**Kick-off: vacuum suction cup for round goods**

Our customers run robot packing lines for fruit, cheeses and balls. They need a vacuum suction cup for the gripper that holds round goods as well as the flat-topped packs on the same line. We plan 10,000 cups a year.

**Work**
- Goods: balls of 100 mm diameter, and flat, smooth packs.
- Payload: 3 kg at rest (29 N) at -0.6 bar. Our rating rule allows a quarter of lip area times vacuum.
- Sideways: 15 N at the gripped face. Tell us what is safe at a ball's centre.
- The line's vacuum switch and its release puff must reach the space under the cup while it grips.
- No metal may touch the goods.

**Fit**
- The existing holder clamps the cup with a hollow M6 x 1 screw. Its flat head is 20 mm in diameter and 2 mm high, on the goods' side; a 20 mm washer sits on the holder's side. The screw suits 5 to 8 mm of clamped thickness.
- The air line is a 6 x 4 mm tube.
- The cup may add 20 mm to the holder's length and be 60 mm wide, pressed flat included.
- Mass: 15 g at most, since a gripper carries several.

**Environment**
- Goods from the freezer at -30 °C; short hot-air sterilising at 150 °C.
- Food contact to Regulation (EC) 1935/2004, with no colour left on the goods.

**Making and cost**
- The maker is a rubber moulder. Its presses open in one direction only, and one operator strips and trims by hand.
- Aim for 3 euros a cup, including the first year's tooling and any new plant.

The designer's answer:

Heights are measured upwards from the lip plane.

### Holding a ball and a flat pack

**1. A 50 mm lip.** The rating rule needs 4 x 29.4 N / 0.06 N/mm² = 1,960 mm², a circle of 50 mm. A 40 mm lip gives 1,257 mm² x 0.06 / 4 = 19 N and fails. At 50 mm the theoretical force is 118 N.

**2. A deep single skirt.** A 100 mm ball resting on the 49.4 mm inner edge of the lip rises 50 - √(50² - 24.7²) = 6.5 mm into the cup. I weigh three forms:
- A shallow cup with a 25° inner cone puts its roof at 4.8 mm. The ball is already 5.2 mm high at the roof's inner edge, so it strikes the roof before the lip closes.
- A bellows adapts well, but a second fold as deep as this skirt adds 7 mm to an 18 mm cup. That makes 25 mm, against 20 allowed.
- A deep single cone, with its roof at 7 mm, clears the ball and fits. I choose this.

The inner cone slopes at 34.5°. The ball's surface at the lip slopes at asin(24.7/50) = 29.6°, so the lip touches first and the cone follows as vacuum builds.

**3. A wall that thins towards the lip.** The outside slopes at 45°, steeper than the inside. The wall therefore runs from 2.8 mm at the root to about 0.6 mm at the lip. The thin edge conforms; the thick root pushes the skirt back when the line is vented. The lip ends in a 0.3 mm land and a 0.5 mm high edge.

### Keeping metal off the goods

**4. No insert.** A bonded steel hub would give a firm clamp. With a 12 mm barrel, a 20 x 2 mm flange, a 6 mm bore and 7 mm of length in all, it holds about 1 cm³ of steel, which adds 6.7 g net. The cup would weigh over 16 g, against 15 allowed. An aluminium hub would pass on mass, but either one needs another bought piece and loading step. I clamp the rubber directly.

**5. A sunk screw head.** A recess 21 mm across and 4 mm deep takes the 20 x 2 mm head, whose lower face then lies at 9 mm. A flat pack stops on the roof, 2 mm below it. A ball meets the roof after 1.7 mm of travel, with its top 0.7 mm below the head. I estimate that it sinks another 0.5 mm into the rubber, which leaves 0.2 mm.

**6. A 7 mm web.** The web between recess and top face is squeezed by 1.2 mm, or 17%, by 1.2 turns of the screw after contact. It ends at 5.8 mm, within the screw's range. The head bears on a flat ring of 7 to 19.9 mm diameter, 272 mm². At a modulus of about 2.5 MPa the clamp force is roughly 0.17 x 2.5 x 272 = 115 N. That exceeds the 29 N payload, so the washer's face stays sealed under a straight pull. The payload itself adds at most 29 / 272 = 0.11 MPa under the head.

The hole is 6 mm with a 0.5 mm lead-in for the screw. The top seat is flat out to 21.7 mm, inside a 4 mm shoulder radius, and carries the whole washer.

### Keeping the air path open

**7. Four grooves across the roof.** Work drawn onto a plain roof would shut off the port. Each groove is 3.5 mm wide, 0.5 mm deep at the roof's edge and 0.9 mm at the recess, where the ball presses in by about 0.5 mm. Their floor corners have a 0.3 mm radius against tearing.

**8. Channels down the cone.** On a flat pack the cone would seal just outside the roof and make the grooves useless. Each groove therefore narrows to a channel 2 mm wide and 0.7 mm deep, which runs out at 40 mm diameter.
- Keeping the full 3.5 mm width would let the wall over the channel bend (3.5/2)⁴ = 9 times as far, for equal thickness.
- The thinnest wall over a channel is 1.3 mm.
- The four channels total 4.5 mm², measured square to the cone, under half of the tube's 12.6 mm². That suits sensing, leakage and the release puff.
- Outside them, 5.7 mm of unbroken cone seals. Longer channels would let air in where the lip lifts from a ball pulled sideways.

If the channels evacuate the full 40 mm circle, the force is 1,257 x 0.06 = 75 N, against 40 N for the roof alone.

### Sideways pull

**9. Bare rubber at the lip.** With 29 N of payload taken from that 75 N, 15 N sideways needs a friction coefficient of 15 / 46 = 0.33; if the cup holds only 60 N, it needs 15 / 31 = 0.48. I use no slippery coating. A ball's centre lies 43 mm below the lip, so a force there also peels it off. I estimate peeling at 14 to 19 N and allow 10 N.

### Material and mould

**10. Silicone, 50 Shore A.** Nitrile rubber is cheaper and wears better, but does not suit 150 °C; polyurethane suits it less. Silicone bears -40 to 180 °C for short times. I take an unpigmented food-contact grade and post-cure it. If the whole payload crossed the 1.6 mm wall at 40 mm diameter, about 208 mm², the stress would be 0.14 MPa, against a strength of some 7 MPa.

**11. Compression moulding in two plates.** Liquid silicone injection would cut handling, but the maker would have to buy metering and injection plant. At 3 euros a cup the first year's whole budget is 30,000 euros, so it loses. A steel compression mould uses the presses already there.

The process sets these shapes:
- The 30 mm boss runs straight into the skirt with 2° of draft and a 3 mm blend. A narrower neck would flex more easily, but is an undercut for presses that open one way.
- The recess has 1° of draft, and the grooves open towards the core.
- The plates part at the lip's upper edge, so trimming never touches the sealing face.

### Making

1. Mill the silicone with its curing agent; weigh a blank about 7% over the cup's mass.
2. Press and cure at about 170 °C. The cavity plate forms the outside above the lip's edge; the core forms the lip's edge and land, cone, roof, recess and hole, with four ribs for the grooves. Both are cut 2.5% oversize for shrinkage.
3. Blow the cup off the core, tear off the flash ring and clear the hole.
4. Post-cure for four hours at 200 °C with the lip unloaded.
5. Wash, inspect the lip, test on a ball and bag.

### Fitting and service

1. Push the hollow screw through from the skirt side and add the washer.
2. Screw it into the holder until it touches, then 1.2 turns more.
3. To replace a worn cup, undo the same screw. The cup has no hose or cable; air passes through the screw to the holder's tube.

### Check against the brief

| Target | Verdict |
|---|---|
| 3 kg at -0.6 bar by the rating rule | Met: 118 / 4 = 29.5 N |
| Actual hold on ball and flat pack | To be tested; estimated pull-off 60 to 70 N, about twice the payload |
| 15 N sideways at the gripped face | To be tested; depends on friction |
| Safe load at a ball's centre | 10 N allowed; to be tested |
| Switch and release puff reach the skirt | To be tested under vacuum; channels 4.5 mm² when relaxed, less room between a ball and the screw's head |
| No metal on the goods | Flat pack met, 2 mm clear as it reaches the roof; ball to be tested, about 0.2 mm left |
| Holder, screw and tube | Met: 6 mm hole, 5.8 mm clamped |
| 20 mm added length | Met: 18 mm |
| 60 mm width | Met: 50 mm relaxed, about 54 mm with the cone laid flat |
| 15 g | Met: 8.5 cm³ x 1.15 g/cm³ = 10 g |
| -30 to 150 °C | Met by the material's range |
| Food contact, no colour | Grade, post-cure and lack of pigment serve it; migration to be tested |
| 10,000 a year at 3 euros | Not costed; one moulding, no insert, a two-plate mould and existing presses serve it |

The weak spots are the small gap between ball and screw head, and the ball's leverage on the lip. A heavy ball must be moved gently. If a ball touches the head in the test, the recess floor and the top face must both rise by 1 mm before release; the web stays at 7 mm, and the cup's 19 mm still fits.

design.py (build123d, millimetres) builds the pieces and their assembly, and ends with product, the parts list, where each made piece names the folder of its shop programs. Its other words: bodies: what moves as one, the first standing still; order: each copy with the way it comes from, and how far; part_of: the larger machine; yearly: how many are made in a year; spec: the ratings, loads, sizes and flows of such a product; tools: tool points with their payload.

FILE: design.py
"""Deep-form vacuum cup for a robot's gripper: one silicone moulding, 50 Shore A."""

from math import radians, tan

from build123d import *


# Outside
LIP_D = 50  # for a 100 mm ball
LIP_EDGE = 0.5
HEIGHT = 18
SKIRT_SLOPE = 45
BOSS_D = 30
BOSS_DRAFT = 2  # the wall runs straight down into the skirt, with no undercut
SHOULDER_R = 4
BLEND_R = 3
HOLE_D = 6  # plain; passes the holder's hollow M6 x 1 screw

# Inside
LIP_LAND = 0.3
ROOF_D = 29  # leaves a wall of 2.8 at the skirt's root
ROOF_Z = 7  # a 100 mm ball that lies on the lip stays clear of it
RECESS_D = 21  # sinks the flat head of the hollow screw
RECESS_DEPTH = 4  # a head up to 20 x 2 stays clear of a ball drawn onto the roof
RECESS_DRAFT = 1
RECESS_FLOOR_R = 0.5
RECESS_MOUTH_R = 0.8
LEAD_IN = 0.5  # for the screw's tip

# Air grooves cross the roof and run on down the cone as channels; depths are along the axis
GROOVES = 4
GROOVE_W = 3.5
GROOVE_DEPTH = 0.5  # at the roof's edge
INLET_DEPTH = 1  # deeper at the recess, where a ball presses into the roof
GROOVE_R = 0.3  # in the floor's corners, against tearing
CHANNEL_W = 2  # narrow, so that the vacuum doesn't press it shut
CHANNEL_DEPTH = 0.7
CHANNEL_START_D = 33  # the groove has narrowed to the channel here
CHANNEL_END_D = 38  # short of where the lip lifts from a ball that is pulled sideways
RUN_OUT = 1  # along the radius; outside d 40 the cone is an unbroken sealing band

MOUTH_D = LIP_D - 2 * LIP_LAND
BOSS_FOOT_Z = LIP_EDGE + (LIP_D - BOSS_D) / 2 * tan(radians(SKIRT_SLOPE))
SEAT_Z = ROOF_Z + RECESS_DEPTH

# Ratings
VACUUM_BAR = -0.6
LIFT_N = 29  # a quarter of lip area x vacuum
SHEAR_N = 15  # an eighth, at the gripped face; a 100 mm ball levers on the lip, so allow 10 at its centre
PORT_BORE = 4  # that of the 6 x 4 vacuum tube


def corner(section, point):
    """The corner of a half section that lies at (radius, height)."""
    return section.vertices().sort_by_distance(point)[0]


def underside(radius):
    """The height of the roof, or of the inner cone, at that radius."""
    return ROOF_Z * min(1, (MOUTH_D - 2 * radius) / (MOUTH_D - ROOF_D))


def air_groove():
    """The room of one groove, along +X: it begins in the recess and ends in the air under the cone."""
    sections = [  # radius, width, depth
        (RECESS_D / 2 - RECESS_MOUTH_R, GROOVE_W, INLET_DEPTH),
        (ROOF_D / 2, GROOVE_W, GROOVE_DEPTH),
        (CHANNEL_START_D / 2, CHANNEL_W, CHANNEL_DEPTH),
        (CHANNEL_END_D / 2, CHANNEL_W, CHANNEL_DEPTH),
        (CHANNEL_END_D / 2 + 2 * RUN_OUT, CHANNEL_W, -CHANNEL_DEPTH),
    ]
    with BuildPart() as groove:
        for radius, width, depth in sections:
            with BuildSketch(Plane.YZ.offset(radius)):
                with Locations((0, underside(radius) + depth)):
                    RectangleRounded(width, 2 * INLET_DEPTH, GROOVE_R, align=(Align.CENTER, Align.MAX))
        loft(ruled=True)
    return groove.part


def make_cup():
    boss_foot = (BOSS_D / 2, BOSS_FOOT_Z)
    shoulder = (BOSS_D / 2 - (HEIGHT - BOSS_FOOT_Z) * tan(radians(BOSS_DRAFT)), HEIGHT)
    recess_mouth = (RECESS_D / 2, ROOF_Z)
    recess_floor = (RECESS_D / 2 - RECESS_DEPTH * tan(radians(RECESS_DRAFT)), SEAT_Z)
    hole_mouth = (HOLE_D / 2, SEAT_Z)
    groove = air_groove()

    with BuildPart() as cup:
        # Boss and skirt; the wall thins from its root to the sealing lip
        with BuildSketch(Plane.XZ) as body:
            Polygon(
                (MOUTH_D / 2, 0), (LIP_D / 2, 0), (LIP_D / 2, LIP_EDGE), boss_foot, shoulder,
                (0, HEIGHT), (0, ROOF_Z), (ROOF_D / 2, ROOF_Z),
                align=None,
            )
            fillet(corner(body, shoulder), SHOULDER_R)
            fillet(corner(body, boss_foot), BLEND_R)
        revolve(axis=Axis.Z)

        # Recess and hole for the hollow screw, which carries the air. Its head and the holder's washer
        # squeeze the 7 mm web by 1.2: that seals both faces and keeps the cup from turning
        with BuildSketch(Plane.XZ) as port:
            Polygon(
                (0, 0), (ROOF_D / 2, ROOF_Z), recess_mouth, recess_floor, hole_mouth,
                (HOLE_D / 2, HEIGHT), (0, HEIGHT),
                align=None,
            )
            fillet(corner(port, recess_mouth), RECESS_MOUTH_R)
            fillet(corner(port, recess_floor), RECESS_FLOOR_R)
            chamfer(corner(port, hole_mouth), LEAD_IN)
        revolve(axis=Axis.Z, mode=Mode.SUBTRACT)

        # The roof stops the work; the grooves keep the skirt open to the port as far as the sealing band
        with PolarLocations(0, GROOVES):
            add(groove, mode=Mode.SUBTRACT)
    return cup.part


if __name__ == "__main__":
    cup = make_cup()
    assembly = Compound(children=[
        Location((0, 0, 0)) * cup,  # Cup-1
    ])

# The cup has no joint, drive or electrics; screw, holder and ejector belong to the robot.
product = {
    "name": "Silicone vacuum cup, 50 mm, deep form",
    "yearly": 10000,
    "part_of": "robot vacuum gripper",
    # The grade is a post-cured food-contact silicone of 50 Shore A
    "pieces": {"Cup": {"folder": "cup", "material": "silicone", "finish": "#ece5d8 translucent silicone"}},
    "bodies": {"cup": ["Cup-1"]},
    "order": [{"put": ["Cup-1"]}],
    "tools": [{"on": "Cup-1", "at": [0, 0, 0], "payload_kg": round(LIFT_N / 9.81, 1)}],
    "spec": {
        "size": [LIP_D, LIP_D, HEIGHT],
        "grams": 10,
        # In use the boss hangs on the robot's holder and the loads act over the whole lip; given at its centre
        "loads": [
            {"on": "Cup-1", "newtons": LIFT_N, "way": [0, 0, -1], "at": [0, 0, 0]},
            {"on": "Cup-1", "newtons": SHEAR_N, "way": [1, 0, 0], "at": [0, 0, 0]},
        ],
        "flows": [{"of": "air", "bar": VACUUM_BAR, "in": [0, 0, 1], "out": [0, 0, HEIGHT - 1], "bore": PORT_BORE}],
    },
}
